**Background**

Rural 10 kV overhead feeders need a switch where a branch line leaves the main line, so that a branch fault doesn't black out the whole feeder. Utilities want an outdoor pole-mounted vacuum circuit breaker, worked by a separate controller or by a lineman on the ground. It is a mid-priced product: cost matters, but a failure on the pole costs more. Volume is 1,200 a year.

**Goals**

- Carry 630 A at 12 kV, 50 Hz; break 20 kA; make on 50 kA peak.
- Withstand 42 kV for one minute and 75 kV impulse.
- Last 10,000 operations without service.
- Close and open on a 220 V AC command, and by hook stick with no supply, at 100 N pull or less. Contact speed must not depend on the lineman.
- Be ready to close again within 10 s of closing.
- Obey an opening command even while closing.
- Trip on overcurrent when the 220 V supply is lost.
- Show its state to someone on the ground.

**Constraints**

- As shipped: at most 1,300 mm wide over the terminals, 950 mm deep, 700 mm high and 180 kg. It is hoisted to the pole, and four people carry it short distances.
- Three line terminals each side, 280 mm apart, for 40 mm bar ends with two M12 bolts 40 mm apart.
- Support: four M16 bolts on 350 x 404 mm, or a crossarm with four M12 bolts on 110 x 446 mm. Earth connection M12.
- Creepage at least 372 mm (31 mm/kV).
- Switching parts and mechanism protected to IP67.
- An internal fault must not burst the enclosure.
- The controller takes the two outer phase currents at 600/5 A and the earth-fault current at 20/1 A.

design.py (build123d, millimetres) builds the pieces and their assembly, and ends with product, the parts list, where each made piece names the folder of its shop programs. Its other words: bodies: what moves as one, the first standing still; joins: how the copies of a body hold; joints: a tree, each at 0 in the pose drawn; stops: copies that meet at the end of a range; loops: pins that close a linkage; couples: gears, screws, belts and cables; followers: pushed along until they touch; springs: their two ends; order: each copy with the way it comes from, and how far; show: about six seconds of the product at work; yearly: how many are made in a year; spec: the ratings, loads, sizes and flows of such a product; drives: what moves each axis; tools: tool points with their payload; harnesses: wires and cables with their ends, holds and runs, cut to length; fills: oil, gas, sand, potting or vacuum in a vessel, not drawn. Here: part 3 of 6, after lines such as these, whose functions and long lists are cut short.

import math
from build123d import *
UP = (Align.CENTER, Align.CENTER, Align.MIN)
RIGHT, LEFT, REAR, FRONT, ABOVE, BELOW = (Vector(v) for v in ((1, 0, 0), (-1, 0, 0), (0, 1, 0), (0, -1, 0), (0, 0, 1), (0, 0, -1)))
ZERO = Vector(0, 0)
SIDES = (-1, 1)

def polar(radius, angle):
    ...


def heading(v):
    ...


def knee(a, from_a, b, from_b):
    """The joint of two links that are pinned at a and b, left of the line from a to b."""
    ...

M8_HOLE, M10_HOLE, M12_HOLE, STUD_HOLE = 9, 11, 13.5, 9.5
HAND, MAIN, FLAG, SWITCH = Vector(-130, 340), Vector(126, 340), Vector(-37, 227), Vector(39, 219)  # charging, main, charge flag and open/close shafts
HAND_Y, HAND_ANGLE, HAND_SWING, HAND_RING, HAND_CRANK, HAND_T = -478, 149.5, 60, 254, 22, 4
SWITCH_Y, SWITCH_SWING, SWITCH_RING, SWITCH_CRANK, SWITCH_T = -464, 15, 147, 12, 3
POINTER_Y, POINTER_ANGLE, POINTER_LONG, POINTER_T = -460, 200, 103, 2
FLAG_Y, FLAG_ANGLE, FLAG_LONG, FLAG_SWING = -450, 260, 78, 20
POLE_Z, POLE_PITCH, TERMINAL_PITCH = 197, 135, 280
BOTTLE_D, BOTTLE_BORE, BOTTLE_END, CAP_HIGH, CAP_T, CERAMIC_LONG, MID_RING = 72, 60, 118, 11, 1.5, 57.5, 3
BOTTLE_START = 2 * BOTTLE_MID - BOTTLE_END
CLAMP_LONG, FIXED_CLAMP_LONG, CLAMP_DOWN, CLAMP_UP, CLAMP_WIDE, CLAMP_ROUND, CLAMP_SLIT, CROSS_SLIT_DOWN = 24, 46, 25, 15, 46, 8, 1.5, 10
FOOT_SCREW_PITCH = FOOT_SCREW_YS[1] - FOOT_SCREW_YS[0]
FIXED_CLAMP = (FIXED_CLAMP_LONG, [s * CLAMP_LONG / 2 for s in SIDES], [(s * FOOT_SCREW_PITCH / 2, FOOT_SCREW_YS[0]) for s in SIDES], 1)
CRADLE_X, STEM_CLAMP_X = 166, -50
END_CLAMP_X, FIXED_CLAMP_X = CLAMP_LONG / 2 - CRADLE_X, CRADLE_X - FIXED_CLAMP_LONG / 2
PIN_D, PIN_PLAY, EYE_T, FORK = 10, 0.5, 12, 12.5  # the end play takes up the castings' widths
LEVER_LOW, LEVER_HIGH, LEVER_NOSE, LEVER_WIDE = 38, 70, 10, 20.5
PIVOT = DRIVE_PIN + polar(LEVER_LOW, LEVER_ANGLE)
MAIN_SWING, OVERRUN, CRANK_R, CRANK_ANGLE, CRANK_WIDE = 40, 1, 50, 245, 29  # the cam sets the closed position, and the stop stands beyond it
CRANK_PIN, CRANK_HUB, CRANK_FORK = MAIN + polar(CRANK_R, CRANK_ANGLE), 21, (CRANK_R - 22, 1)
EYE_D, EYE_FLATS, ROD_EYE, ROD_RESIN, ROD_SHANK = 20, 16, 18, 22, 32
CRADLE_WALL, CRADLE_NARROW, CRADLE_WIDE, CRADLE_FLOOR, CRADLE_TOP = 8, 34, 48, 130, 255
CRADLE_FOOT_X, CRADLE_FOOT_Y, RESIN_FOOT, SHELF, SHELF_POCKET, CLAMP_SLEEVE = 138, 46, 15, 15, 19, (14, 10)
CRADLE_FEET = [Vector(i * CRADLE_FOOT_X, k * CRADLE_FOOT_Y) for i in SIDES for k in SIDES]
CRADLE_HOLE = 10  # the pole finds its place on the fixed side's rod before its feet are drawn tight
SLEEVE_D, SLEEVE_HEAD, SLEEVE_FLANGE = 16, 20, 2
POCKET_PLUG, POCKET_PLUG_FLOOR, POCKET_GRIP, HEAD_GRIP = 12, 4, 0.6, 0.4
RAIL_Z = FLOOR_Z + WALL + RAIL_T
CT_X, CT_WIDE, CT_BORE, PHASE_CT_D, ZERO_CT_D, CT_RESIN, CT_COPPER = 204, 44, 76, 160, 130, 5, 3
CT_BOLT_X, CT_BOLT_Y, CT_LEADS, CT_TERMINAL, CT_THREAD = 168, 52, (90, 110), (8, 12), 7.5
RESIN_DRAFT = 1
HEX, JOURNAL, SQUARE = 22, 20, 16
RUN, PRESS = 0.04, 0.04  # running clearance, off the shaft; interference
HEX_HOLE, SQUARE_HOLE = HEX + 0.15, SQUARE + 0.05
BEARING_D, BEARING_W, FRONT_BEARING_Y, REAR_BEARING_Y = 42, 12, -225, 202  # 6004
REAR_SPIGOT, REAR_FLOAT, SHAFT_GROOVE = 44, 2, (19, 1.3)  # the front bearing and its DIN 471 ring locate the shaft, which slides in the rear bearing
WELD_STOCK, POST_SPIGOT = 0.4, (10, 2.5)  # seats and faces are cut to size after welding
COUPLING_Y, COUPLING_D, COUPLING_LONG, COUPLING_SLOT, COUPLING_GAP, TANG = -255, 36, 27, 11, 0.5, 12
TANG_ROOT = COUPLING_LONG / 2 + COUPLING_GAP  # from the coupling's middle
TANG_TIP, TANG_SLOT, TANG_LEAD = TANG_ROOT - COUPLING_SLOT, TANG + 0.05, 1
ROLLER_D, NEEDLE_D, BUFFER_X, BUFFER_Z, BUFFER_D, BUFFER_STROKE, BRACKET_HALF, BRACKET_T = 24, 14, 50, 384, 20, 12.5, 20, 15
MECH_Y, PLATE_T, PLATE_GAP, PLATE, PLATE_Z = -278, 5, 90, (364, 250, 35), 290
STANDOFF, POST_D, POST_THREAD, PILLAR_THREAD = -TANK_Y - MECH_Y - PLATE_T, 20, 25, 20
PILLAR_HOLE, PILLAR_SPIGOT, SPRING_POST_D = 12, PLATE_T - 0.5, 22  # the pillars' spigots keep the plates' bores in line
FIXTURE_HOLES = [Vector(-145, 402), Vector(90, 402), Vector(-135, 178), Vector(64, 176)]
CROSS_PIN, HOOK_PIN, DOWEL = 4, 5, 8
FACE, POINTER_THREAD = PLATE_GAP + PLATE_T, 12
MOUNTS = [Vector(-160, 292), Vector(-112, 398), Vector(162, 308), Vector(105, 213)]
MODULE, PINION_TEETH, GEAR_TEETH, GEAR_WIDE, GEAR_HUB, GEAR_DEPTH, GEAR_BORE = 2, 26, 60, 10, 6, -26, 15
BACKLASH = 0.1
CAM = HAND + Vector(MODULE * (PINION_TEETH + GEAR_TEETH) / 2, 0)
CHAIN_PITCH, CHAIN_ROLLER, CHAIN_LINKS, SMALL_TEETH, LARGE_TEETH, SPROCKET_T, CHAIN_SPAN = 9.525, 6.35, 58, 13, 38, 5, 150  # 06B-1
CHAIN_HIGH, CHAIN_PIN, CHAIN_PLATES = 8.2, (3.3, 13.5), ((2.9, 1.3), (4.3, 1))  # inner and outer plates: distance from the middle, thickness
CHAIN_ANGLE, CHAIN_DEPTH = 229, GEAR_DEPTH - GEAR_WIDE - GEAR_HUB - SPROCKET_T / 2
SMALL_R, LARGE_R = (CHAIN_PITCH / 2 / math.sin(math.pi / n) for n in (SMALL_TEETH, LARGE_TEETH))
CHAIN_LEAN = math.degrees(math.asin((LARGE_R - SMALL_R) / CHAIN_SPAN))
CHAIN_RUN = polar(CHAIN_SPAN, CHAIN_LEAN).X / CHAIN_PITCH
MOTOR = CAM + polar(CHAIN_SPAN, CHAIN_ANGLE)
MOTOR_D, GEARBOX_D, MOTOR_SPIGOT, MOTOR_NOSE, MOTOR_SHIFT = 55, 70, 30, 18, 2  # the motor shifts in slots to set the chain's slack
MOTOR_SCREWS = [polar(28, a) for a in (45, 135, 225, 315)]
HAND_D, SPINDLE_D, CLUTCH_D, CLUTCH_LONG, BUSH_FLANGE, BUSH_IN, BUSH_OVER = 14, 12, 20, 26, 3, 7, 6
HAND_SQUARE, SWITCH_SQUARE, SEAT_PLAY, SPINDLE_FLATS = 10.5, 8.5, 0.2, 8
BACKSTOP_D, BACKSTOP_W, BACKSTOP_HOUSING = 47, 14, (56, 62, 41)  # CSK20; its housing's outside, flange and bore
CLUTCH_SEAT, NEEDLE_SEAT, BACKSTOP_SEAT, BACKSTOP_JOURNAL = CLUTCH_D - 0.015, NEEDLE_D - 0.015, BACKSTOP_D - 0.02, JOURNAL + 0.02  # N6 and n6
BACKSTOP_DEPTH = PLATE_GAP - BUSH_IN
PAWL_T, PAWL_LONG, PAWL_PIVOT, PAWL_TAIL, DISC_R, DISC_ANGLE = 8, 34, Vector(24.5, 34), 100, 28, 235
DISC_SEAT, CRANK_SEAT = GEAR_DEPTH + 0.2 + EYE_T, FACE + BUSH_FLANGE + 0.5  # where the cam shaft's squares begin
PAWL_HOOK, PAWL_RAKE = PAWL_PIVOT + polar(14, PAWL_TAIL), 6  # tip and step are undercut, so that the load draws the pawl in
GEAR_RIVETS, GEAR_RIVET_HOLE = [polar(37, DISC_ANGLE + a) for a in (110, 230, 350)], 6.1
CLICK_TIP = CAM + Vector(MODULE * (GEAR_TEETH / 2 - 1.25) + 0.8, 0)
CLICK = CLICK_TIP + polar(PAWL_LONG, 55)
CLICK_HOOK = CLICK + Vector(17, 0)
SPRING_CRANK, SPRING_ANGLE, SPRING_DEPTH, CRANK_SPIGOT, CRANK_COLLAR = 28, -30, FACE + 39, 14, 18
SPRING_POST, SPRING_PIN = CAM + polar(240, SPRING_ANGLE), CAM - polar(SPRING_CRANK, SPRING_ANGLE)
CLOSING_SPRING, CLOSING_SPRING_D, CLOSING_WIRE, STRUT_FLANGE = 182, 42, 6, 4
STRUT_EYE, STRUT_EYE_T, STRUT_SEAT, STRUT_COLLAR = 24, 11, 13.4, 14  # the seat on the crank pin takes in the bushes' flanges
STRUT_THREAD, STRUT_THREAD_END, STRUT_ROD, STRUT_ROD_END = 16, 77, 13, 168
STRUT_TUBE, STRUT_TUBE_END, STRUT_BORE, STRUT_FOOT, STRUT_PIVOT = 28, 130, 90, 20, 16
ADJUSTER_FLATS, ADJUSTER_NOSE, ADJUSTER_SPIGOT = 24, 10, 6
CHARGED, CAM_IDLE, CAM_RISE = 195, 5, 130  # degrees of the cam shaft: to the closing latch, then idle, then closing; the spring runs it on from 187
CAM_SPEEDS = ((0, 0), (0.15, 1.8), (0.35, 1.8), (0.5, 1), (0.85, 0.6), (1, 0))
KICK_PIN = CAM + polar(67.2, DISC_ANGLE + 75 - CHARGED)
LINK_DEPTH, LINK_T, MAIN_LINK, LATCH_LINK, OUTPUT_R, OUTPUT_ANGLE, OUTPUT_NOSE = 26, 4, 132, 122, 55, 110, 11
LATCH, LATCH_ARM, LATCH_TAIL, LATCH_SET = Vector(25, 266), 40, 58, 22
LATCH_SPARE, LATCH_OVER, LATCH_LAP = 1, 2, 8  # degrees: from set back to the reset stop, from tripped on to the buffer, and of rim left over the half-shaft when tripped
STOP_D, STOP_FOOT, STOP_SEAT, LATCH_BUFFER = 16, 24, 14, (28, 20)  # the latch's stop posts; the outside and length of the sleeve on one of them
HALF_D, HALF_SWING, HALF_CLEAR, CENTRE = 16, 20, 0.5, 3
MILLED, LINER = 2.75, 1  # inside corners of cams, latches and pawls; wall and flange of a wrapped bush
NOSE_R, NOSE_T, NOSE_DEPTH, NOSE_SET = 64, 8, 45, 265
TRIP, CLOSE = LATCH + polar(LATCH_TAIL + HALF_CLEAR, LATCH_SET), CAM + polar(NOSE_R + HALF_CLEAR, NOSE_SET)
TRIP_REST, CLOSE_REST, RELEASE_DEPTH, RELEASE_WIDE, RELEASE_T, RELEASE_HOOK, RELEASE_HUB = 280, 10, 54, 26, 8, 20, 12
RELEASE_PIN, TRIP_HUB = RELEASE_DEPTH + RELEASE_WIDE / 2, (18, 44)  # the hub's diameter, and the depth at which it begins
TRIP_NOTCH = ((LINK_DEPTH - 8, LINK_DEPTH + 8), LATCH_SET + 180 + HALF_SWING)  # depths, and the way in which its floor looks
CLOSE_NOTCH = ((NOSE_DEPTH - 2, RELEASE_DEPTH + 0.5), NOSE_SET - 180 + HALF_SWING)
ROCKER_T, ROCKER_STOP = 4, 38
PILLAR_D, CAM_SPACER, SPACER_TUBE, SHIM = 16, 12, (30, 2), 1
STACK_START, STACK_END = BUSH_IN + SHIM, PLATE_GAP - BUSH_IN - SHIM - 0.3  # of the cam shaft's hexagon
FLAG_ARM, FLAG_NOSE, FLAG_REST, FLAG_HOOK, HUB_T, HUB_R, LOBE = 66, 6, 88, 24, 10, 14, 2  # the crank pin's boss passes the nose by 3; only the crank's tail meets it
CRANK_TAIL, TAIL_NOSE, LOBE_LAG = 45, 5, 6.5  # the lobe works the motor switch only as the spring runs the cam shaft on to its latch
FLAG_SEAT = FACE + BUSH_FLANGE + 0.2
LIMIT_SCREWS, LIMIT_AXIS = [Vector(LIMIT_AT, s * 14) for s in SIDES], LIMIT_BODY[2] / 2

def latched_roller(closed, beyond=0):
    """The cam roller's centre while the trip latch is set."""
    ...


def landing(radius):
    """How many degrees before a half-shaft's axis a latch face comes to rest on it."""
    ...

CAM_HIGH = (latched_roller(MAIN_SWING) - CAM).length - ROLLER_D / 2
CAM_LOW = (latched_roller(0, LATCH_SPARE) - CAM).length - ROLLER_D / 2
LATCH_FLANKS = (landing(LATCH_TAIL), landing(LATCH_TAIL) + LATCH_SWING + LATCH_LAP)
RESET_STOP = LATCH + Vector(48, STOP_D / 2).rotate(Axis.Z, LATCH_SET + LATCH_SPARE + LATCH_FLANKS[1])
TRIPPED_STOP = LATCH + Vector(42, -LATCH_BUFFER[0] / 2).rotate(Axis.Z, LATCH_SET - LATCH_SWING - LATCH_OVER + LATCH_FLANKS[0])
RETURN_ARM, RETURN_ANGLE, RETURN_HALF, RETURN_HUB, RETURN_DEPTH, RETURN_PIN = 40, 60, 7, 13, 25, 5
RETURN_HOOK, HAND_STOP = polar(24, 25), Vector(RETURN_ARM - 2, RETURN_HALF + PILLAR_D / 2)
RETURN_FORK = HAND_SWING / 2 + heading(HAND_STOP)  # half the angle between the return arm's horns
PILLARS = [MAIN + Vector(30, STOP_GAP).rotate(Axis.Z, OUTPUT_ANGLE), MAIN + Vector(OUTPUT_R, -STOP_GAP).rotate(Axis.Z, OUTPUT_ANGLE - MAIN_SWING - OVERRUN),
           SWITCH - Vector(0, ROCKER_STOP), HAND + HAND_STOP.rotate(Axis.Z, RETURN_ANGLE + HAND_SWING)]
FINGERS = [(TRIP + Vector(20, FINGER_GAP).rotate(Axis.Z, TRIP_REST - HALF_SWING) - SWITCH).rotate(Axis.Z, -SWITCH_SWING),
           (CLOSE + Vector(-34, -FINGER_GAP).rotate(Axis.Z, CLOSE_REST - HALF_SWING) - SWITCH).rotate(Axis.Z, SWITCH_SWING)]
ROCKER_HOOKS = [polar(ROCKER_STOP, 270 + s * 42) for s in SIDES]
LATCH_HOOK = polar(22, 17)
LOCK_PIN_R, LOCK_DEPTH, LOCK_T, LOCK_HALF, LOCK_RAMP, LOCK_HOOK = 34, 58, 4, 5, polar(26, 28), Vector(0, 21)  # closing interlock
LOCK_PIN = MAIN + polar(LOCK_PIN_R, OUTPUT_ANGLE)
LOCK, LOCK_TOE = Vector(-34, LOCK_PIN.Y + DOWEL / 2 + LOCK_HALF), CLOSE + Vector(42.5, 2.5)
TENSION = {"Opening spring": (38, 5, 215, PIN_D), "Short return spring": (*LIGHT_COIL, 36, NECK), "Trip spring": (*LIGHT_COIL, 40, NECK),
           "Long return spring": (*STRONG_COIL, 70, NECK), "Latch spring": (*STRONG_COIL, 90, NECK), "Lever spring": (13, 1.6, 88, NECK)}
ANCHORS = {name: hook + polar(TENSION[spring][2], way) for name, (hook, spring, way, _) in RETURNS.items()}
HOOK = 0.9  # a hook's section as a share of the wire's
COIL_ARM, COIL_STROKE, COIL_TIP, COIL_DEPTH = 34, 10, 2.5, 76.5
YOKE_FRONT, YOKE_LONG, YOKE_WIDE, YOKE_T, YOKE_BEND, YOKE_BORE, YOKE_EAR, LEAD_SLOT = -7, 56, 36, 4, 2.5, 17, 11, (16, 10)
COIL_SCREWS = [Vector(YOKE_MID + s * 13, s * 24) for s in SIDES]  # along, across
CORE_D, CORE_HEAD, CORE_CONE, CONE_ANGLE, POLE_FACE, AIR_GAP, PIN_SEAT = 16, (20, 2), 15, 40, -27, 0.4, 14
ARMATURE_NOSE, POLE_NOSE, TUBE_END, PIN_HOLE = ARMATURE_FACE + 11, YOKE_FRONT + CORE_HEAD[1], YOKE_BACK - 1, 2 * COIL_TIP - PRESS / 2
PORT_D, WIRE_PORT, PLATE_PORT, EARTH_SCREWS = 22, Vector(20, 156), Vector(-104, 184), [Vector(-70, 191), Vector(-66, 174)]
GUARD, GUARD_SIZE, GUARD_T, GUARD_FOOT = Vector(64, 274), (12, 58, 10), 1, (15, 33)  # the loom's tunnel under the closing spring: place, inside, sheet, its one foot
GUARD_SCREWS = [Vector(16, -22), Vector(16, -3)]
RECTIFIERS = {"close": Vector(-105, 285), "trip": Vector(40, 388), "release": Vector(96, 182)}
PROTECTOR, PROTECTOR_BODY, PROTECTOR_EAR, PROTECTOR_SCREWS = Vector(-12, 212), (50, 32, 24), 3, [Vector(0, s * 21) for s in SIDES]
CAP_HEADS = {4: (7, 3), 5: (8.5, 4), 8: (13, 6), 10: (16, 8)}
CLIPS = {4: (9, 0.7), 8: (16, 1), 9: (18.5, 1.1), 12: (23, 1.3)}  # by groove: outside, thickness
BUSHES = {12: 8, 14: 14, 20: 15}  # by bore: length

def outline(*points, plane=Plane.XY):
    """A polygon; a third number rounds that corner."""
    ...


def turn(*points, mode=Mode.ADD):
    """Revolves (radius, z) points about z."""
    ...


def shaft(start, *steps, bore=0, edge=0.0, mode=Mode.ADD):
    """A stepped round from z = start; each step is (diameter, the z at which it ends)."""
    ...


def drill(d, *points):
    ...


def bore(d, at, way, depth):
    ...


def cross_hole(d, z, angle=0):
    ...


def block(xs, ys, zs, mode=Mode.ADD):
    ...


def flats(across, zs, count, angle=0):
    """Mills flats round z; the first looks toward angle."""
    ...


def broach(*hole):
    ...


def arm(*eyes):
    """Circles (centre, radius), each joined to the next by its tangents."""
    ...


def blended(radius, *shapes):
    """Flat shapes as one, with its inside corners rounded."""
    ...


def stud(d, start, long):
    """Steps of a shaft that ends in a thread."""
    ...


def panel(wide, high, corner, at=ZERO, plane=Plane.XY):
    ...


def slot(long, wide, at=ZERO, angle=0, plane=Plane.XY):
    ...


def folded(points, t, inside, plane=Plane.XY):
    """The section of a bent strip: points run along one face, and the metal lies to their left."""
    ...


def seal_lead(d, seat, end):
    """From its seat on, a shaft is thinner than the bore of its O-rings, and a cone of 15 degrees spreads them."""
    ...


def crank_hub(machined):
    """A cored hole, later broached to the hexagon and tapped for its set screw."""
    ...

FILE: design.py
def make_pole_cradle(machined=True):
    """An open trough that carries one pole and screens it from its neighbours; its shoulder keeps the guide bush in the interrupter."""
    def plan(inset):
        start, end = BOTTLE_START - 12.5 + inset, BOTTLE_END + 10 - inset
        narrow, wide, hollow, corner = CRADLE_NARROW - inset, CRADLE_WIDE - inset, 2, 10 - 0.6 * abs(inset)
        half = [(-CRADLE_X - inset, narrow), (start, narrow, hollow), (start, wide, corner), (end, wide, corner), (end, narrow, hollow), (CRADLE_X + inset, narrow)]
        return outline(*half, *[(p[0], -p[1], *p[2:]) for p in half[::-1]], plane=Plane((0, 0, CRADLE_TOP), RIGHT, BELOW))

    def shelf(xs, top, half):
        lean = [0 if abs(x) == CRADLE_X else s * (top - CRADLE_FLOOR) * math.tan(math.radians(RESIN_DRAFT)) for s, x in zip(SIDES, xs)]
        extrude(outline((xs[0] + lean[0], CRADLE_FLOOR), (xs[1] + lean[1], CRADLE_FLOOR), (xs[1], top), (xs[0], top), plane=Plane.XZ), half, both=True)

    inner, seat, sole = CRADLE_NARROW - CRADLE_WALL, POLE_Z - CLAMP_DOWN, RAIL_Z + RESIN_FOOT
    leg = [(inner - 10, CRADLE_FLOOR), (inner - 3, CRADLE_FLOOR, 4), (inner - 2, RAIL_Z), (CRADLE_FOOT_Y + 10, RAIL_Z), (CRADLE_FOOT_Y + 10, sole, 2),
           (CRADLE_NARROW, sole, 3), (CRADLE_NARROW, CRADLE_FLOOR + 1), (inner - 10, CRADLE_FLOOR + 1)]
    with BuildPart() as part:
        extrude(plan(0), CRADLE_TOP - CRADLE_FLOOR)
        extrude(plan(-3), CRADLE_WALL)  # rim
        extrude(plan(CRADLE_WALL), CRADLE_TOP - CRADLE_FLOOR - CRADLE_WALL, taper=RESIN_DRAFT, mode=Mode.SUBTRACT)
        shelf((CRADLE_X - FIXED_CLAMP_LONG, CRADLE_X), seat, inner)
        shelf((-6, 4), POLE_Z - 15, CRADLE_WIDE - CRADLE_WALL)  # saddle under the envelope
        bore(BOTTLE_D + 0.2, (-8, 0, POLE_Z), RIGHT, 14)
        for i in SIDES:
            for k in SIDES:
                extrude(outline(*leg, plane=Plane((i * CRADLE_FOOT_X, 0, 0), REAR * k, RIGHT * k)), 10, both=True)
        drill(CRADLE_HOLE, *CRADLE_FEET)
        p, q = shelf_screws()
        drill(CLAMP_SLEEVE[0] + 0.2, p, q)
        extrude(slot(FOOT_SCREW_PITCH + SHELF_POCKET, SHELF_POCKET, angle=heading(q - p), plane=Plane((p + q) / 2, RIGHT)), CRADLE_FLOOR - p.Z - 4, mode=Mode.SUBTRACT)
        if machined:
            bore(SLEEVE_D, (PIVOT.X, -CRADLE_WIDE, PIVOT.Y), REAR, 2 * CRADLE_WIDE)
    return part.part


def make_clamp_sleeve():
    """It keeps a screw's pull off the resin."""
    with BuildPart() as part:
        shaft(0, (CLAMP_SLEEVE[0], SHELF), bore=CLAMP_SLEEVE[1])
    return part.part


def shelf_screws():
    """Where the two washers bear, under the fixed clamp."""
    return [Vector(FIXED_CLAMP_X + x, y, POLE_Z - CLAMP_DOWN - SHELF) for x, y in FIXED_CLAMP[2]]


def make_pocket_plug():
    """It covers two live screw heads under the cradle, which face the earthed floor rail."""
    wide = SHELF_POCKET + POCKET_GRIP
    with BuildPart() as part:
        extrude(slot(FOOT_SCREW_PITCH + wide, wide), POCKET_PLUG)
        fillet(part.edges().group_by(Axis.Z)[-1], 1.5)
        chamfer(part.edges().group_by(Axis.Z)[0], 1)
        for s in SIDES:
            bore(CAP_HEADS[8][0] - HEAD_GRIP, (s * FOOT_SCREW_PITCH / 2, 0, 0), ABOVE, POCKET_PLUG - POCKET_PLUG_FLOOR)
    return part.part


# ==== Current transformers, built about z with the foot toward -y

def ct_ring(outside, straight, inset, mode=Mode.ADD, draft=0):
    """A ring of rounded section, drawn out to an oval by straight."""
    near, far, half = CT_BORE / 2 + inset, outside / 2 - inset, CT_WIDE / 2 - inset
    lean, r = half * math.tan(math.radians(draft)), CT_RESIN + CT_COPPER - inset
    corners = [(x, z, r) if r else (x, z) for x, z in ((far - lean, -half), (far - lean, half), (near + lean, half), (near + lean, -half))]
    points = [corners[0], (far, 0), *corners[1:3], (near, 0), corners[3]] if draft else corners
    for s in SIDES if straight else [1]:
        face = outline(*points, plane=Plane((s * straight / 2, 0, 0), FRONT * s, LEFT * s))
        revolve(face, Axis((s * straight / 2, 0, 0), ABOVE), 180 if straight else 360, mode=mode)
        if straight:
            extrude(face, straight, dir=LEFT * s, mode=mode)


def ct_core(outside, straight):
    with BuildPart() as part:
        ct_ring(outside, straight, CT_RESIN + CT_COPPER)
    return part.part


def ct_winding(outside, straight):
    way = polar(1, sum(CT_LEADS) / 2)
    with BuildPart() as part:
        ct_ring(outside, straight, CT_RESIN)
        ct_ring(outside, straight, CT_RESIN + CT_COPPER, Mode.SUBTRACT)
        bore(4, LEFT * straight / 2 + way * outside / 2, -way, CT_RESIN + 2 * CT_COPPER)  # the first turn and the last part here
    return part.part


def ct_terminals(outside, straight):
    return [Plane(Vector(-straight / 2, 0) + polar(outside / 2 - CT_RESIN, a), z_dir=polar(1, a)) for a in CT_LEADS]


def ct_casting(outside, straight):
    sole, lug = RAIL_Z - POLE_Z, CT_X - CT_BOLT_X
    inserts = [ct_core(outside, straight), ct_winding(outside, straight)]
    with BuildPart() as part:
        ct_ring(outside, straight, 0, draft=RESIN_DRAFT)
        for x in {-straight / 2, straight / 2}:
            floor = Plane((x, sole, 0), RIGHT, REAR)
            extrude(panel(60, CT_WIDE - 8, 6, plane=floor), -sole - CT_BORE / 2 - 10, taper=RESIN_DRAFT)
            extrude(panel(2 * CT_BOLT_Y + 20, lug + 12, 6, Vector(0, -lug / 2 - 6), floor), RESIN_FOOT, taper=RESIN_DRAFT)
            for s in SIDES:
                bore(M8_HOLE, (x + s * CT_BOLT_Y, sole, lug), REAR, RESIN_FOOT)
        for at in ct_terminals(outside, straight):
            with Locations(at):
                Cylinder(CT_TERMINAL[0], CT_TERMINAL[1] - 1, align=UP)
                Cylinder(CT_TERMINAL[0] / 2, 2 * CT_TERMINAL[1], mode=Mode.SUBTRACT)
        for insert in inserts:
            add(insert, mode=Mode.SUBTRACT)
    return part.part


def make_secondary_terminal():
    with BuildPart() as part:
        d, high = CT_TERMINAL
        shaft(0, (d, high))
        bore(4, (0, 0, high), BELOW, CT_THREAD)
    return part.part


def make_phase_ct_core():
    return ct_core(PHASE_CT_D, 0)


def make_phase_ct_winding():
    return ct_winding(PHASE_CT_D, 0)


def make_phase_ct_casting():
    return ct_casting(PHASE_CT_D, 0)


def make_earth_fault_ct_core():
    return ct_core(ZERO_CT_D, 2 * POLE_PITCH)


def make_earth_fault_ct_winding():
    """Equal sections lie end to end round the core, each with all the turns, and are joined in parallel. The currents that circulate between them
    keep the three conductors' stray flux out of the core: 0.04 T at a balanced 630 A, and short of saturation at 20 kA."""
    return ct_winding(ZERO_CT_D, 2 * POLE_PITCH)


def make_earth_fault_ct_casting():
    return ct_casting(ZERO_CT_D, 2 * POLE_PITCH)


# ==== Main shaft and springs

def make_main_shaft():
    end, shoulder, ring = -COUPLING_Y - TANG_TIP, REAR_FLOAT - REAR_BEARING_Y, BEARING_W - FRONT_BEARING_Y
    with BuildPart() as part:
        shaft(-REAR_BEARING_Y - BEARING_W, (JOURNAL - 0.02, shoulder), (26, -FRONT_BEARING_Y), (JOURNAL + 0.01, ring), (SHAFT_GROOVE[0], ring + SHAFT_GROOVE[1]), (JOURNAL - 0.1, end), edge=1)
        flats(HEX, (shoulder, -FRONT_BEARING_Y), 6)
        flats(TANG, (-COUPLING_Y - TANG_ROOT, end), 2)
    return part.part


def make_coupling():
    """An Oldham coupling: it slides on the two shafts' crossed tangs, and so takes 1 of offset and of length between tank and mechanism."""
    half, end = TANG_SLOT / 2, COUPLING_LONG / 2
    flank = [(half, end - COUPLING_SLOT), (half, end - TANG_LEAD), (half + TANG_LEAD, end)]
    with BuildPart() as part:
        shaft(-end, (COUPLING_D, end), edge=1)
        for plane in (Plane(ZERO, REAR, RIGHT), Plane(ZERO, RIGHT, REAR)):
            extrude(outline(*flank, *[(-x, z) for x, z in flank[::-1]], plane=plane), COUPLING_D, both=True, mode=Mode.SUBTRACT)
    return part.part


def tension_spring(name):
    """Coils with a hook at each end."""
    outside, wire, span, pin = TENSION[name]
    long, r = span + pin + 2 * HOOK * wire, (outside - wire) / 2
    with BuildPart() as part:
        shaft(outside, (outside, long - outside), bore=outside - 2 * wire)
        for end, way in ((0, 1), (long, -1)):
            bow, root = end + way * (r + HOOK * wire / 2), end + way * (outside + wire)
            with BuildLine(Plane.XZ) as hook:
                Line((r, root), (r, bow))
                ThreePointArc((r, bow), (0, bow - way * r), (-r, bow))
                Line((-r, bow), (-r, root))
            sweep(slot(0, HOOK * wire, Vector(r, 0), plane=Plane.XY.offset(root)), hook.wire())
    return part.part


def make_opening_spring():  # 295 N open, 515 N closed, with 815 MPa in the hooks
    return tension_spring("Opening spring")


def make_short_return_spring():
    return tension_spring("Short return spring")


def make_long_return_spring():
    return tension_spring("Long return spring")


def make_trip_spring():  # 5 N with the latch set
    return tension_spring("Trip spring")


def make_latch_spring():  # 25 N with the latch set
    return tension_spring("Latch spring")


def make_lever_spring():  # 28 N at rest, 61 N and 1000 MPa in the hooks at the end of the charging lever's pull
    return tension_spring("Lever spring")


def make_roller():
    with BuildPart() as part:
        shaft(-EYE_T / 2, (ROLLER_D, EYE_T / 2), bore=NEEDLE_SEAT, edge=0.5)
    return part.part


def make_needle_bush():
    with BuildPart() as part:
        shaft(-EYE_T / 2, (NEEDLE_D + 0.03, EYE_T / 2), bore=PIN_D, edge=0.4)
    return part.part


def make_buffer_body():
    with BuildPart() as part:
        shaft(-79, (17, -71), (BUFFER_D, -3), (17, 0))
        flats(14.8, (-79, -73), 2, 90)
        bore(6.5, ZERO, BELOW, 27.1)
    return part.part


def make_buffer_rod():
    with BuildPart() as part:
        shaft(-12.6, (6.3, BUFFER_STROKE + 3), (15, BUFFER_STROKE + 10))
        chamfer(part.edges().group_by(Axis.Z)[-1], 2.1)
    return part.part


# ==== Spring mechanism, built with z toward the front

def side_plate(extra, windows=(), slots=()):
    with BuildPart() as part:
        extrude(panel(*PLATE, Vector(0, PLATE_Z)), PLATE_T)
        for d, points in [(JOURNAL + BUSH_OVER, [MAIN]), (HAND_D + BUSH_OVER, [HAND]), (SPINDLE_D + BUSH_OVER, [SWITCH]), (SPINDLE_D + 2 * LINER, [TRIP, CLOSE, LATCH]), (PILLAR_HOLE, PILLARS),
                          (M8_HOLE, FIXTURE_HOLES), *extra]:
            drill(d, *points)
        for d, at in slots:
            extrude(slot(d + MOTOR_SHIFT, d, at, CHAIN_ANGLE), PLATE_T, mode=Mode.SUBTRACT)
        for at, way in windows:
            extrude(panel(POLE_NOSE - TUBE_END + 1.5, YOKE_WIDE + 1.5, 1, Vector((POLE_NOSE + TUBE_END) / 2, 0), Plane(at, polar(1, way))), PLATE_T, mode=Mode.SUBTRACT)
    return part.part


def make_rear_plate():
    anchors = [ANCHORS[k] for k in ("charging lever", "trip latch", "rocker left", "rocker right", "holding pawl")]
    return side_plate([(M10_HOLE, MOUNTS), (PILLAR_HOLE, [SPRING_POST, RESET_STOP, TRIPPED_STOP]), (DOWEL - PRESS, [KICK_PIN]), (PIN_D, [CLICK]), (HOOK_PIN, anchors),
                       (JOURNAL + BUSH_OVER, [CAM]), (4, [PROTECTOR + p for p in PROTECTOR_SCREWS])],
                      slots=[(MOTOR_SPIGOT + 0.4, MOTOR), *[(5.5, MOTOR + p) for p in MOTOR_SCREWS]])


def coil_seats():
    """For each coil, the centre of its push pin's round tip and the way in which it pushes."""
    def seat(axis, lever, way):
        lean = math.radians(HALF_SWING / 2)
        return axis + polar(COIL_ARM, lever) - polar(COIL_ARM * math.tan(lean) + (RELEASE_T / 2 + COIL_TIP) / math.cos(lean), way), way

    return {"closing coil": seat(CLOSE, 180, 90), "trip coil": seat(TRIP, 90, 0), "overcurrent release": seat(TRIP, 270, 180)}


def limit_seats():
    """For each switch, where its roller touches the cam's hub and the way in which it is pressed."""
    return {name: (axis + polar(HUB_R, way), way) for name, axis, way in (("motor switch", FLAG, 270), ("upper auxiliary", MAIN, 90), ("lower auxiliary", MAIN, 270))}


def coil_screws():
    return [at + p.rotate(Axis.Z, way) for at, way in coil_seats().values() for p in COIL_SCREWS]


def limit_screws():
    return [at + p.rotate(Axis.Z, way) for at, way in limit_seats().values() for p in LIMIT_SCREWS]


def flag_stop():
    return FLAG + Vector(42, -10).rotate(Axis.Z, FLAG_REST)


def make_front_plate():
    anchors = [ANCHORS[k] for k in ("trip shaft", "closing shaft", "charge flag", "interlock")]
    plate = side_plate([(PORT_D, MOUNTS), (POST_D, [SPRING_POST]), (SPINDLE_D + BUSH_OVER, [FLAG]), (DOWEL - PRESS, [flag_stop()]), (HOOK_PIN, anchors), (MOTOR_D + 3, [MOTOR]),
                        (4, [*coil_screws(), *limit_screws(), *RECTIFIERS.values(), *EARTH_SCREWS, *[GUARD + p for p in GUARD_SCREWS]]), (PORT_D, [PLATE_PORT]), (PIN_D, [LOCK]),
                        (BACKSTOP_HOUSING[0], [CAM])], coil_seats().values())
    (at, way), head = coil_seats()["trip coil"], TUBE_END - COIL_STROKE - CORE_HEAD[1]
    with BuildPart() as part:
        add(plate)
        # The backstop stands behind the trip coil, so that one goes in with its armature
        extrude(panel(COIL_TIP - head + 1.5, CORE_HEAD[0] + 1.5, 1, Vector((COIL_TIP + head) / 2, 0), Plane(at, polar(1, way))), PLATE_T, mode=Mode.SUBTRACT)
    return part.part


def make_loom_guard():
    (wide, long, high), (foot, foot_long) = GUARD_SIZE, GUARD_FOOT
    half = wide / 2
    with BuildPart() as part:
        extrude(folded([(-half, 0), (-half, high), (half, high), (half, 0), (half + foot, 0)], GUARD_T, GUARD_T, Plane.XZ), long / 2, both=True)
        block((half, half + foot), (foot_long - long / 2, long / 2), (0, 3 * GUARD_T), Mode.SUBTRACT)  # clear of the trip half-shaft's end
        drill(4.5, *GUARD_SCREWS)
    return part.part


def make_mechanism_post(stock=0.0):
    with BuildPart() as part:
        shaft(-POST_SPIGOT[1], (POST_SPIGOT[0], 0), (POST_D, STANDOFF + stock))
        chamfer(part.edges().group_by(Axis.Z)[-1], 0.5 + stock)
        bore(10, (0, 0, STANDOFF + stock), BELOW, POST_THREAD + stock)
    return part.part

def make_pillar():
    spigot, end = PILLAR_HOLE - RUN / 2, PLATE_GAP + PILLAR_SPIGOT
    with BuildPart() as part:
        shaft(-PILLAR_SPIGOT, (spigot, 0), (PILLAR_D, PLATE_GAP), (spigot, end), edge=0.8)
        bore(8, (0, 0, -PILLAR_SPIGOT), ABOVE, PILLAR_THREAD)
        bore(8, (0, 0, end), BELOW, PILLAR_THREAD)
    return part.part


def make_closing_spring_post():
    clip = SPRING_DEPTH + FORK / 2
    with BuildPart() as part:
        shaft(-PILLAR_SPIGOT, (PILLAR_HOLE - RUN / 2, 0), (SPRING_POST_D, PLATE_GAP), (POST_D - RUN, SPRING_DEPTH - FORK / 2), *grooved(STRUT_PIVOT, 12, [clip], clip + 4), edge=0.8)
        bore(8, (0, 0, -PILLAR_SPIGOT), ABOVE, PILLAR_THREAD)
    return part.part


def make_latch_stop():
    clip = STOP_SEAT + LATCH_BUFFER[1] + PIN_PLAY
    with BuildPart() as part:
        shaft(-PILLAR_SPIGOT, (PILLAR_HOLE - RUN / 2, 0), (STOP_FOOT, STOP_SEAT), *grooved(STOP_D, 12, [clip], clip + 4), edge=0.8)
        bore(8, (0, 0, -PILLAR_SPIGOT), ABOVE, PILLAR_THREAD)
    return part.part


def make_latch_buffer():  # 90 Shore A; the latch's 1.3 J press it in by 2
    with BuildPart() as part:
        shaft(0, LATCH_BUFFER, bore=STOP_D)
    return part.part


def make_backstop_housing(stock=0.0):
    outside, flange, hole = BACKSTOP_HOUSING
    with BuildPart() as part:
        shaft(-2, (outside - RUN, FACE - BACKSTOP_DEPTH), (flange, BACKSTOP_W), bore=hole, edge=0.5)
        bore(BACKSTOP_SEAT - 2 * stock, ZERO, ABOVE, BACKSTOP_W)
    return part.part


def make_cam_shaft():
    back, end = CHAIN_DEPTH - SPROCKET_T / 2 - 0.2, CRANK_SEAT + HUB_T - 0.3
    with BuildPart() as part:
        shaft(back - 4, (GEAR_BORE - RUN, back - 1.35), (12, back), (GEAR_BORE - RUN, GEAR_DEPTH + 0.2), (JOURNAL - RUN, STACK_START), (26, STACK_END),
              (BACKSTOP_JOURNAL, BACKSTOP_DEPTH + BACKSTOP_W), (JOURNAL - RUN, end), edge=0.5)
        flats(HEX, (BUSH_IN, PLATE_GAP - BUSH_IN), 6)
        flats(SQUARE, (GEAR_DEPTH, DISC_SEAT), 4)
        flats(SQUARE, (CRANK_SEAT, end + 1), 4)
        bore(8, (0, 0, end), BELOW, PILLAR_THREAD)
    return part.part


def cam_lift(t):
    """The main shaft's angle, a share t through the closing stroke."""
    def travel(until):
        total = 0
        for (a, from_speed), (b, to_speed) in zip(CAM_SPEEDS, CAM_SPEEDS[1:]):
            run = min(max(until, a), b) - a
            total += run * (from_speed + (to_speed - from_speed) * run / (b - a) / 2)
        return total

    return MAIN_SWING * travel(t) / travel(1)


def cam_track(t):
    """The roller's centre on the cam."""
    return (latched_roller(cam_lift(t), LATCH_SPARE * max(1 - 6 * t, 0)) - CAM).rotate(Axis.Z, CHARGED + CAM_IDLE + CAM_RISE * t)


def make_closing_cam():
    """A rise that closes the breaker, a dwell that props it shut, and a hollow in which the linkage resets."""
    start, end = heading(cam_track(0)), heading(cam_track(1))
    rise = [cam_track(k / 20) + polar(ROLLER_D / 2, heading(cam_track(k / 20 + 0.01) - cam_track(k / 20 - 0.01)) + 90) for k in range(1, 20)]
    drop = heading(latched_roller(MAIN_SWING) - CAM) + CHARGED + 5
    with BuildSketch() as track:
        with BuildLine():
            Spline(polar(CAM_LOW, start), *rise, polar(CAM_HIGH, end))
            ThreePointArc(polar(CAM_HIGH, end), polar(CAM_HIGH, end + 90), polar(CAM_HIGH, drop))
            Line(polar(CAM_HIGH, drop), polar(CAM_LOW, drop))
            ThreePointArc(polar(CAM_LOW, drop), polar(CAM_LOW, drop + 10), polar(CAM_LOW, start))
        make_face()
    with BuildPart() as part:
        extrude(blended(2 * MILLED, track.sketch), EYE_T, dir=ABOVE)
        broach(HEX_HOLE, 6)
    return part.part


def latch_nose(radius, face, hub):
    """An arm whose clockwise flank, at the angle face, lands on a half-shaft."""
    return outline(ZERO, polar(radius, face), polar(radius, face + 3), polar(radius - 3, face + 8), polar(hub - 1, face + 85))


def make_closing_latch():
    with BuildPart() as part:
        extrude(blended(2 * MILLED, slot(0, 40), latch_nose(NOSE_R, NOSE_SET + landing(NOSE_R) + CHARGED, 20)), NOSE_T)
        broach(HEX_HOLE, 6)
    return part.part


def spacer(long):
    with BuildPart() as part:
        shaft(0, (SPACER_TUBE[0], long), bore=SPACER_TUBE[0] - 2 * SPACER_TUBE[1])
    return part.part


def make_cam_spacer():
    return spacer(CAM_SPACER)


def make_latch_spacer():
    return spacer(STACK_END - NOSE_DEPTH - NOSE_T)


def make_spring_crank():
    pin = SPRING_PIN - CAM
    flag_tip = FLAG + polar(FLAG_ARM, FLAG_REST + FLAG_SWING)
    tail = (knee(CAM, CRANK_TAIL, flag_tip, TAIL_NOSE + FLAG_NOSE) - CAM).rotate(Axis.Z, CHARGED)  # it turns the charge flag as the spring passes dead centre
    with BuildPart() as part:
        extrude(arm((pin, 11), (ZERO, 17), (tail, TAIL_NOSE)), HUB_T)
        broach(SQUARE_HOLE, 4)
        drill(CRANK_SPIGOT, pin)
    return part.part


def make_crank_pin():
    hook = SPRING_DEPTH - CRANK_SEAT
    clip = hook + STRUT_SEAT / 2
    with BuildPart() as part:
        shaft(0, (CRANK_SPIGOT, HUB_T), (CRANK_COLLAR, hook - STRUT_SEAT / 2), *grooved(SPINDLE_D, 9, [clip], clip + 4), edge=0.5)
    return part.part


def make_closing_spring():  # shot-peened; 425 N discharged, 1415 N charged, with 745 MPa inside the coils: 52 J
    with BuildPart() as part:
        shaft(0, (CLOSING_SPRING_D, CLOSING_SPRING), bore=CLOSING_SPRING_D - 2 * CLOSING_WIRE)
    return part.part


def make_strut_rod():
    r = STRUT_EYE / 2
    with BuildPart() as part:
        shaft(-r, (STRUT_EYE, STRUT_COLLAR), *stud(STRUT_THREAD, STRUT_COLLAR, STRUT_THREAD_END - STRUT_COLLAR), (STRUT_ROD - 0.1, STRUT_ROD_END), edge=1)
        flats(STRUT_EYE_T, (-r, r), 2, 90)
        cross_hole(SPINDLE_D + 2 * LINER, 0, 90)
    return part.part


def make_strut_tube():
    r = STRUT_TUBE / 2
    with BuildPart() as part:
        shaft(-r, (STRUT_TUBE, STRUT_FOOT - STRUT_FLANGE), (CLOSING_SPRING_D, STRUT_FOOT), (STRUT_TUBE, STRUT_TUBE_END), edge=2)
        flats(EYE_T, (-r, r), 2, 90)
        cross_hole(STRUT_PIVOT, 0, 90)
        bore(STRUT_ROD, (0, 0, STRUT_TUBE_END), BELOW, STRUT_BORE)
        cross_hole(CROSS_PIN, STRUT_TUBE_END - STRUT_BORE + CROSS_PIN, 90)  # lets the air out
    return part.part


def make_spring_adjuster():
    """The nut on which the closing spring sits."""
    end = -STRUT_FLANGE - ADJUSTER_NOSE
    with BuildPart() as part:
        shaft(end, (STRUT_TUBE, -STRUT_FLANGE), (CLOSING_SPRING_D, 0), (STRUT_TUBE, ADJUSTER_SPIGOT), bore=STRUT_THREAD, edge=1)
        flats(ADJUSTER_FLATS, (end, -STRUT_FLANGE - 0.5), 2)
    return part.part


def make_drive_disc():
    lip = Vector(DISC_R, 0)
    root = lip - polar(7, PAWL_RAKE)
    with BuildPart() as part:
        Cylinder(DISC_R, EYE_T, align=UP)
        extrude(outline(root, lip + polar(2, PAWL_RAKE), (DISC_R, DISC_R), (root.X, DISC_R)), EYE_T, mode=Mode.SUBTRACT)
        extrude(slot(2 * MILLED + 2, 2 * MILLED, root + Vector(0.5, MILLED).rotate(Axis.Z, PAWL_RAKE), PAWL_RAKE), EYE_T, mode=Mode.SUBTRACT)  # room for the pawl's corner
        broach(SQUARE_HOLE, 4, -DISC_ANGLE)
    return part.part


def spur_gear(teeth, first):
    """Involute teeth, 20 degrees; one points toward the angle first."""
    pitch = MODULE * teeth / 2
    base, root, tip = pitch * math.cos(math.radians(20)), pitch - 1.25 * MODULE, pitch + MODULE

    def half(r):
        roll, at_pitch = math.acos(min(base / r, 1)), math.radians(20)
        return math.degrees((math.pi * MODULE / 2 - BACKLASH) / (2 * pitch) + math.tan(at_pitch) - at_pitch - math.tan(roll) + roll)

    radii = [max(base, root), pitch, tip]
    with BuildSketch() as sketch:
        with BuildLine():
            for k in range(teeth):
                a, b = first + 360 * k / teeth, first + 360 * (k + 1) / teeth
                for s in SIDES:
                    ThreePointArc(*[polar(r, a + s * half(r)) for r in radii])
                    if base > root:
                        Line(polar(root, a + s * half(root)), polar(base, a + s * half(base)))
                Line(polar(tip, a - half(tip)), polar(tip, a + half(tip)))
                Line(polar(root, a + half(root)), polar(root, b - half(root)))
        make_face()
    return sketch.sketch


def make_charging_gear():
    with BuildPart() as part:
        extrude(spur_gear(GEAR_TEETH, 180 / GEAR_TEETH), GEAR_WIDE, dir=BELOW)
        shaft(-GEAR_WIDE - GEAR_HUB, (100, -GEAR_WIDE))
        drill(GEAR_BORE + 2 * LINER)
        drill(GEAR_RIVET_HOLE, *GEAR_RIVETS)
        drill(PIN_D, PAWL_PIVOT.rotate(Axis.Z, DISC_ANGLE))
        bore(HOOK_PIN, ANCHORS["drive pawl"] - CAM, BELOW, GEAR_WIDE + GEAR_HUB)
    return part.part


def make_hand_pinion():
    with BuildPart() as part:
        extrude(spur_gear(PINION_TEETH, 0), GEAR_WIDE, dir=BELOW)
        turn((0, -GEAR_WIDE), (20, -GEAR_WIDE), (20, 0), (15, 0, 1), (15, CLUTCH_LONG - GEAR_WIDE), (0, CLUTCH_LONG - GEAR_WIDE))
        drill(CLUTCH_SEAT)
    return part.part


def sprocket(teeth, radius):
    """Teeth for 06B chain; a gap lies on +x."""
    seat = CHAIN_ROLLER / 2 + 0.1
    gap = arm((Vector(radius, 0), seat), (Vector(radius + 5, 0), seat + 2.2))
    return slot(0, 2 * radius + 4) - [gap.rotate(Axis.Z, 360 * k / teeth) for k in range(teeth)]


def make_large_sprocket():
    with BuildPart() as part:
        extrude(sprocket(LARGE_TEETH, LARGE_R).rotate(Axis.Z, CHAIN_ANGLE + 90 - CHAIN_LEAN), SPROCKET_T / 2, both=True)
        drill(GEAR_BORE + 0.5)
        drill(GEAR_RIVET_HOLE, *GEAR_RIVETS)
    return part.part


def make_motor_sprocket():
    with BuildPart() as part:
        extrude(sprocket(SMALL_TEETH, SMALL_R), SPROCKET_T / 2, both=True)
        shaft(0, (28, CLUTCH_LONG - SPROCKET_T / 2))
        drill(CLUTCH_SEAT)
    return part.part


def chain_pin(k):
    """The k-th pin, clockwise from where the chain leaves the large sprocket."""
    wrap, far = SMALL_TEETH * (0.5 - CHAIN_LEAN / 180), Vector(CHAIN_SPAN, 0)
    if k < CHAIN_RUN:
        return polar(LARGE_R, 90 - CHAIN_LEAN) + polar(k * CHAIN_PITCH, -CHAIN_LEAN)
    if k < CHAIN_RUN + wrap:
        return far + polar(SMALL_R, 90 - CHAIN_LEAN - (k - CHAIN_RUN) * 360 / SMALL_TEETH)
    if k < 2 * CHAIN_RUN + wrap:
        return far + polar(SMALL_R, CHAIN_LEAN - 90) - polar((k - CHAIN_RUN - wrap) * CHAIN_PITCH, CHAIN_LEAN)
    return polar(LARGE_R, CHAIN_LEAN - 90 - (k - 2 * CHAIN_RUN - wrap) * 360 / LARGE_TEETH)


def make_chain():
    pins = [chain_pin(k) for k in range(CHAIN_LINKS)]
    plates = [slot((q - p).length + CHAIN_HIGH, CHAIN_HIGH, (p + q) / 2, heading(q - p)) for p, q in zip(pins, pins[1:] + pins[:1])]
    with BuildPart() as part:
        with Locations(*pins):
            Cylinder(CHAIN_ROLLER / 2, 2 * CHAIN_PLATES[0][0])
            Cylinder(CHAIN_PIN[0] / 2, CHAIN_PIN[1])
        for k, (z, t) in enumerate(CHAIN_PLATES):
            for s in SIDES:
                extrude([Pos(0, 0, s * z) * plate.face() for plate in plates[k::2]], s * t)
    return part.part


def make_drive_pawl():
    corner = Vector(-3.4, -PAWL_LONG)
    finger = outline(corner, corner + polar(7.5, PAWL_RAKE), (8, 0), (corner.X, 0))
    tail = arm((ZERO, 9), (polar(26, PAWL_TAIL), 4))  # the kick pin lifts it once the spring is charged
    with BuildPart() as part:
        extrude(blended(MILLED, finger, tail), PAWL_T)
        drill(PIN_D)
        drill(HOOK_PIN, PAWL_HOOK - PAWL_PIVOT)
    return part.part


def make_drive_pawl_pin():
    with BuildPart() as part:
        shaft(-GEAR_WIDE - 4, (PIN_D + PRESS, 0), (PIN_D - RUN, PAWL_T + 0.4), (8, PAWL_T + 1.45), (PIN_D - RUN, PAWL_T + 3.4), edge=0.5)
    return part.part


def make_holding_pawl():
    tip = CLICK_TIP - CLICK
    with BuildPart() as part:
        extrude(blended(MILLED, arm((CLICK_HOOK - CLICK, 5.5), (ZERO, 9), (tip + Vector(9, 0), 3), (tip, 0.8))), PAWL_T)
        drill(PIN_D)
        drill(HOOK_PIN, CLICK_HOOK - CLICK)
    return part.part


def pivot_post(face, t, spigot):
    """It stands in a plate; behind it, from face on, it carries a lever and an E-clip."""
    back = face - t - 0.2
    with BuildPart() as part:
        shaft(back - 3, (PIN_D - RUN, back - 1.05), (8, back), (PIN_D - RUN, face + 0.2), (18, -PLATE_T), (spigot, 0), edge=0.5)
    return part.part


def make_holding_pawl_post():
    return pivot_post(GEAR_DEPTH - 1, PAWL_T, PIN_D - RUN)


def make_interlock_post():
    return pivot_post(LOCK_DEPTH + LOCK_T - FACE, LOCK_T, PIN_D + PRESS)


def make_interlock_lever():
    """Its arm lies on the output crank's pin only while the breaker is open. Else it drops on a pillar, and its toe bars the closing release."""
    bend, (x, y, _), top = LOCK_PIN.X - LOCK.X + 1.5, LOCK_TOE - LOCK, LOCK_HOOK.Y + 6
    tip = Vector(bend, -LOCK_HALF) + LOCK_RAMP
    leg = [(2, -18, 10), (x + 9, y, 2), (x, y, 0.5), (x, y - 14, 2), (x + 22, y - 14, 3)]
    feeler = [(12, -LOCK_HALF, 5), (bend, -LOCK_HALF, 4), (tip.X, tip.Y, 3), (tip.X - 5, tip.Y + 9, 3), (bend - 3, LOCK_HALF, 5), (9, LOCK_HALF, 5)]
    with BuildPart() as part:
        extrude(outline(*leg, *feeler, (6, top, 5), (-6, top, 5), (-12, -6, 10)), LOCK_T)
        drill(PIN_D)
        drill(HOOK_PIN, LOCK_HOOK)
    return part.part


def make_output_shaft():
    tip, start = MECH_Y - POINTER_Y, MECH_Y - COUPLING_Y + TANG_TIP
    end = tip + POINTER_T - 0.2
    with BuildPart() as part:
        shaft(start, (JOURNAL - RUN, BUSH_IN + 0.3), (26, PLATE_GAP - BUSH_IN - 0.3), (JOURNAL - RUN, CRANK_SEAT), (SPINDLE_D - RUN, end), edge=0.4)
        flats(HEX, (BUSH_IN, PLATE_GAP - BUSH_IN), 6, OUTPUT_ANGLE)
        flats(TANG, (start - 1, MECH_Y - COUPLING_Y + TANG_ROOT), 2, CRANK_ANGLE + 90)
        seal_lead(SPINDLE_D, tip, end)
        flats(SPINDLE_FLATS, (tip, end + 1), 2, POINTER_ANGLE + 90)
        cross_hole(CROSS_PIN, CRANK_SEAT + HUB_T / 2)
        bore(5, (0, 0, end), BELOW, POINTER_THREAD)
    return part.part


def make_output_crank(machined=True):
    pin = Vector(OUTPUT_R, 0)
    with BuildPart() as part:
        extrude(blended(3, slot(0, 2 * CRANK_HUB), arm((ZERO, OUTPUT_NOSE), (pin, OUTPUT_NOSE))), LEVER_WIDE / 2, both=True)
        crank_hub(machined)
        if machined:
            drill(PIN_D, pin)
            drill(DOWEL - PRESS, (LOCK_PIN_R, 0))
    return part.part


def link(long):
    ends = (ZERO, Vector(long, 0))
    with BuildPart() as part:
        extrude(blended(8, arm(*[(p, 7) for p in ends]), *[slot(0, EYE_D, p) for p in ends]), LINK_T / 2, both=True)
        drill(PIN_D, *ends)
    return part.part


def make_main_link():
    return link(MAIN_LINK)


def make_latch_link():
    return link(LATCH_LINK)


def make_trip_latch():
    """Its sector's clockwise flank lands on the half-shaft. Tripped, the rim holds the half-shaft open until the flank has come back past it."""
    start, end = LATCH_FLANKS
    with BuildSketch() as sector:
        with BuildLine():
            rim = ThreePointArc(*[polar(LATCH_TAIL, a) for a in (start, (start + end) / 2, end)])
            Polyline(rim @ 1, ZERO, rim @ 0)
        make_face()
    with BuildPart() as part:
        extrude(blended(MILLED, arm((Vector(-LATCH_ARM, 0), 9), (ZERO, HUB_R)), sector.sketch, arm((ZERO, 10), (LATCH_HOOK, 6))), EYE_T, dir=ABOVE)
        drill(HALF_D)
        drill(PIN_D, (-LATCH_ARM, 0))
        drill(HOOK_PIN, LATCH_HOOK)
        cross_hole(CROSS_PIN, EYE_T / 2, 90)
    return part.part


def spindle(pin=None, notch=None):
    journal, body = (SPINDLE_D - RUN) / 2, (HALF_D - RUN) / 2
    half = [(0, CENTRE / 2 - PLATE_T), (CENTRE / 2, -PLATE_T), (journal - 1, -PLATE_T), (journal, 1 - PLATE_T), (journal, LINER + 0.2, 0.6), (body, LINER + 0.2)]
    with BuildPart() as part:
        turn(*half, *[(r, PLATE_GAP - z, *corner) for r, z, *corner in half[::-1]])
        if pin:
            cross_hole(CROSS_PIN, *pin)
        if notch:
            (low, high), angle = notch
            across = Plane(ZERO, polar(1, angle), polar(1, angle - 90))
            extrude(panel(HALF_D, high - low, 1, Vector(HALF_D / 2, (low + high) / 2), across), HALF_D, both=True, mode=Mode.SUBTRACT)
    return part.part


def make_latch_shaft():
    return spindle((LINK_DEPTH, 90))


def release_arms():
    return panel(2 * COIL_ARM + 14, RELEASE_T, 2)


def make_trip_half_shaft(machined=True):
    """It is cast in one with the arms on which the coils and the rocker push."""
    core = spindle(notch=TRIP_NOTCH)
    with BuildPart() as part:
        add(core)
        start, end = (TRIP_HUB[1], PLATE_GAP - LINER - 0.2) if machined else (-PLATE_T, FACE)
        shaft(start, (TRIP_HUB[0], end))
        extrude(Pos(0, 0, RELEASE_DEPTH) * release_arms().rotate(Axis.Z, TRIP_REST), RELEASE_WIDE)
        roots = part.edges().filter_by(lambda edge: all(abs(math.hypot(p.X, p.Y) - TRIP_HUB[0] / 2) < 0.01 and abs(p.Z - RELEASE_PIN) < RELEASE_WIDE / 2 + 0.01 for p in edge.vertices()))
        fillet(roots.filter_by(lambda edge: edge.is_interior), 1.5)
        if machined:
            drill(HOOK_PIN, polar(RELEASE_HOOK, TRIP_REST))
    return part.part


def make_closing_half_shaft():
    return spindle((RELEASE_PIN, CLOSE_REST + 90), CLOSE_NOTCH)


def make_release_lever(machined=True):
    with BuildPart() as part:
        extrude(blended(1.5, slot(0, 2 * RELEASE_HUB), release_arms()), RELEASE_WIDE)
        if machined:
            drill(HALF_D)
            drill(HOOK_PIN, (RELEASE_HOOK, 0))
            cross_hole(CROSS_PIN, RELEASE_WIDE / 2, 90)
    return part.part


def grooved(d, groove, starts, end):
    """Steps of a shaft with an E-clip groove from each start."""
    return [step for z in starts for step in ((d - RUN, z), (groove, z + CLIPS[groove][1] + 0.05))] + [(d - RUN, end)]


def clip_depths(d, groove):
    """E-clips on both sides of the rear bush."""
    return [-PLATE_T - BUSH_FLANGE - CLIPS[groove][1] - 0.15, BUSHES[d] - BUSH_FLANGE - PLATE_T + 0.1]


def pinion_clip():
    """The E-clip behind the pinion; before it stands that of the rear bush."""
    return GEAR_DEPTH - GEAR_WIDE - CLIPS[12][1] - 0.15


def make_charging_shaft(race=HAND_D - 0.01):  # h6 under the clutch's rollers
    seat, clips = MECH_Y - HAND_Y, [pinion_clip(), *clip_depths(HAND_D, 12)]
    end = seat + HAND_T - 0.2
    steps = [(race if z == clips[1] else d, z) for d, z in grooved(HAND_D, 12, clips, end)]
    with BuildPart() as part:
        shaft(clips[0] - 3, *steps, *stud(10, end, 20), edge=1)
        seal_lead(HAND_D, seat, end)
        flats(HAND_SQUARE, (seat, seat + HAND_T), 4, HAND_ANGLE)
        cross_hole(RETURN_PIN, RETURN_DEPTH, RETURN_ANGLE + RETURN_FORK)
    return part.part


def make_return_arm():
    """The pillar between its two horns ends the lever's pull and its return."""
    horns = [arm((ZERO, RETURN_HALF), (polar(RETURN_ARM, a), RETURN_HALF)) for a in (0, 2 * RETURN_FORK)]
    with BuildPart() as part:
        extrude(blended(3, slot(0, 2 * RETURN_HUB), *horns, arm((ZERO, RETURN_HALF), (RETURN_HOOK, 5.5))), EYE_T / 2, both=True)
        drill(HAND_D)
        drill(HOOK_PIN, RETURN_HOOK)
        cross_hole(RETURN_PIN, 0, RETURN_FORK)
    return part.part


def make_switch_shaft():
    seat, clips = MECH_Y - SWITCH_Y, clip_depths(SPINDLE_D, 9)
    end = seat + SWITCH_T - 0.2
    with BuildPart() as part:
        shaft(clips[0] - 3, *grooved(SPINDLE_D, 9, clips, end), *stud(8, end, 10), edge=0.8)
        seal_lead(SPINDLE_D, seat, end)
        flats(SWITCH_SQUARE, (seat, seat + SWITCH_T), 4)
    return part.part


def make_switch_rocker():
    with BuildPart() as part:
        arms = arm((FINGERS[0], 8), (ZERO, 14), (Vector(-105, 4), 8), (FINGERS[1], 8))
        extrude(blended(3, arms, outline(ZERO, (-44, -31, 6), (-20, -53, 10), (20, -53, 10), (44, -31, 6))), ROCKER_T)
        with BuildSketch():  # the pillar in this slot ends both strokes
            SlotArc(Edge.make_three_point_arc(*[polar(ROCKER_STOP, 270 + k * SWITCH_SWING) for k in (-1, 0, 1)]), PILLAR_D + 0.2)
        extrude(amount=ROCKER_T, mode=Mode.SUBTRACT)
        drill(SPINDLE_D)
        drill(DOWEL - PRESS, *FINGERS)
        drill(HOOK_PIN, *ROCKER_HOOKS)
    return part.part


def make_flag_shaft():
    seat, clip = MECH_Y - FLAG_Y, PLATE_GAP - CLIPS[9][1] - 0.15
    end = seat + POINTER_T - 0.2
    with BuildPart() as part:
        shaft(clip - 2, *grooved(SPINDLE_D, 9, [clip], end), *stud(8, end, 10), edge=0.8)
        seal_lead(SPINDLE_D, seat, end)
        flats(SPINDLE_FLATS, (seat, seat + POINTER_T), 2, FLAG_ANGLE + 90)
        cross_hole(CROSS_PIN, FLAG_SEAT + HUB_T / 2)
    return part.part


def lobe(start, end):
    """A switch cam's lobe, at full height between two angles."""
    with BuildSketch() as sketch:
        with BuildLine():
            top = ThreePointArc(*[polar(HUB_R + LOBE, a) for a in (start, (start + end) / 2, end)])
            Polyline(top @ 1, polar(HUB_R - 0.5, end + 12), ZERO, polar(HUB_R - 0.5, start - 12), top @ 0)
        make_face()
    return sketch.sketch
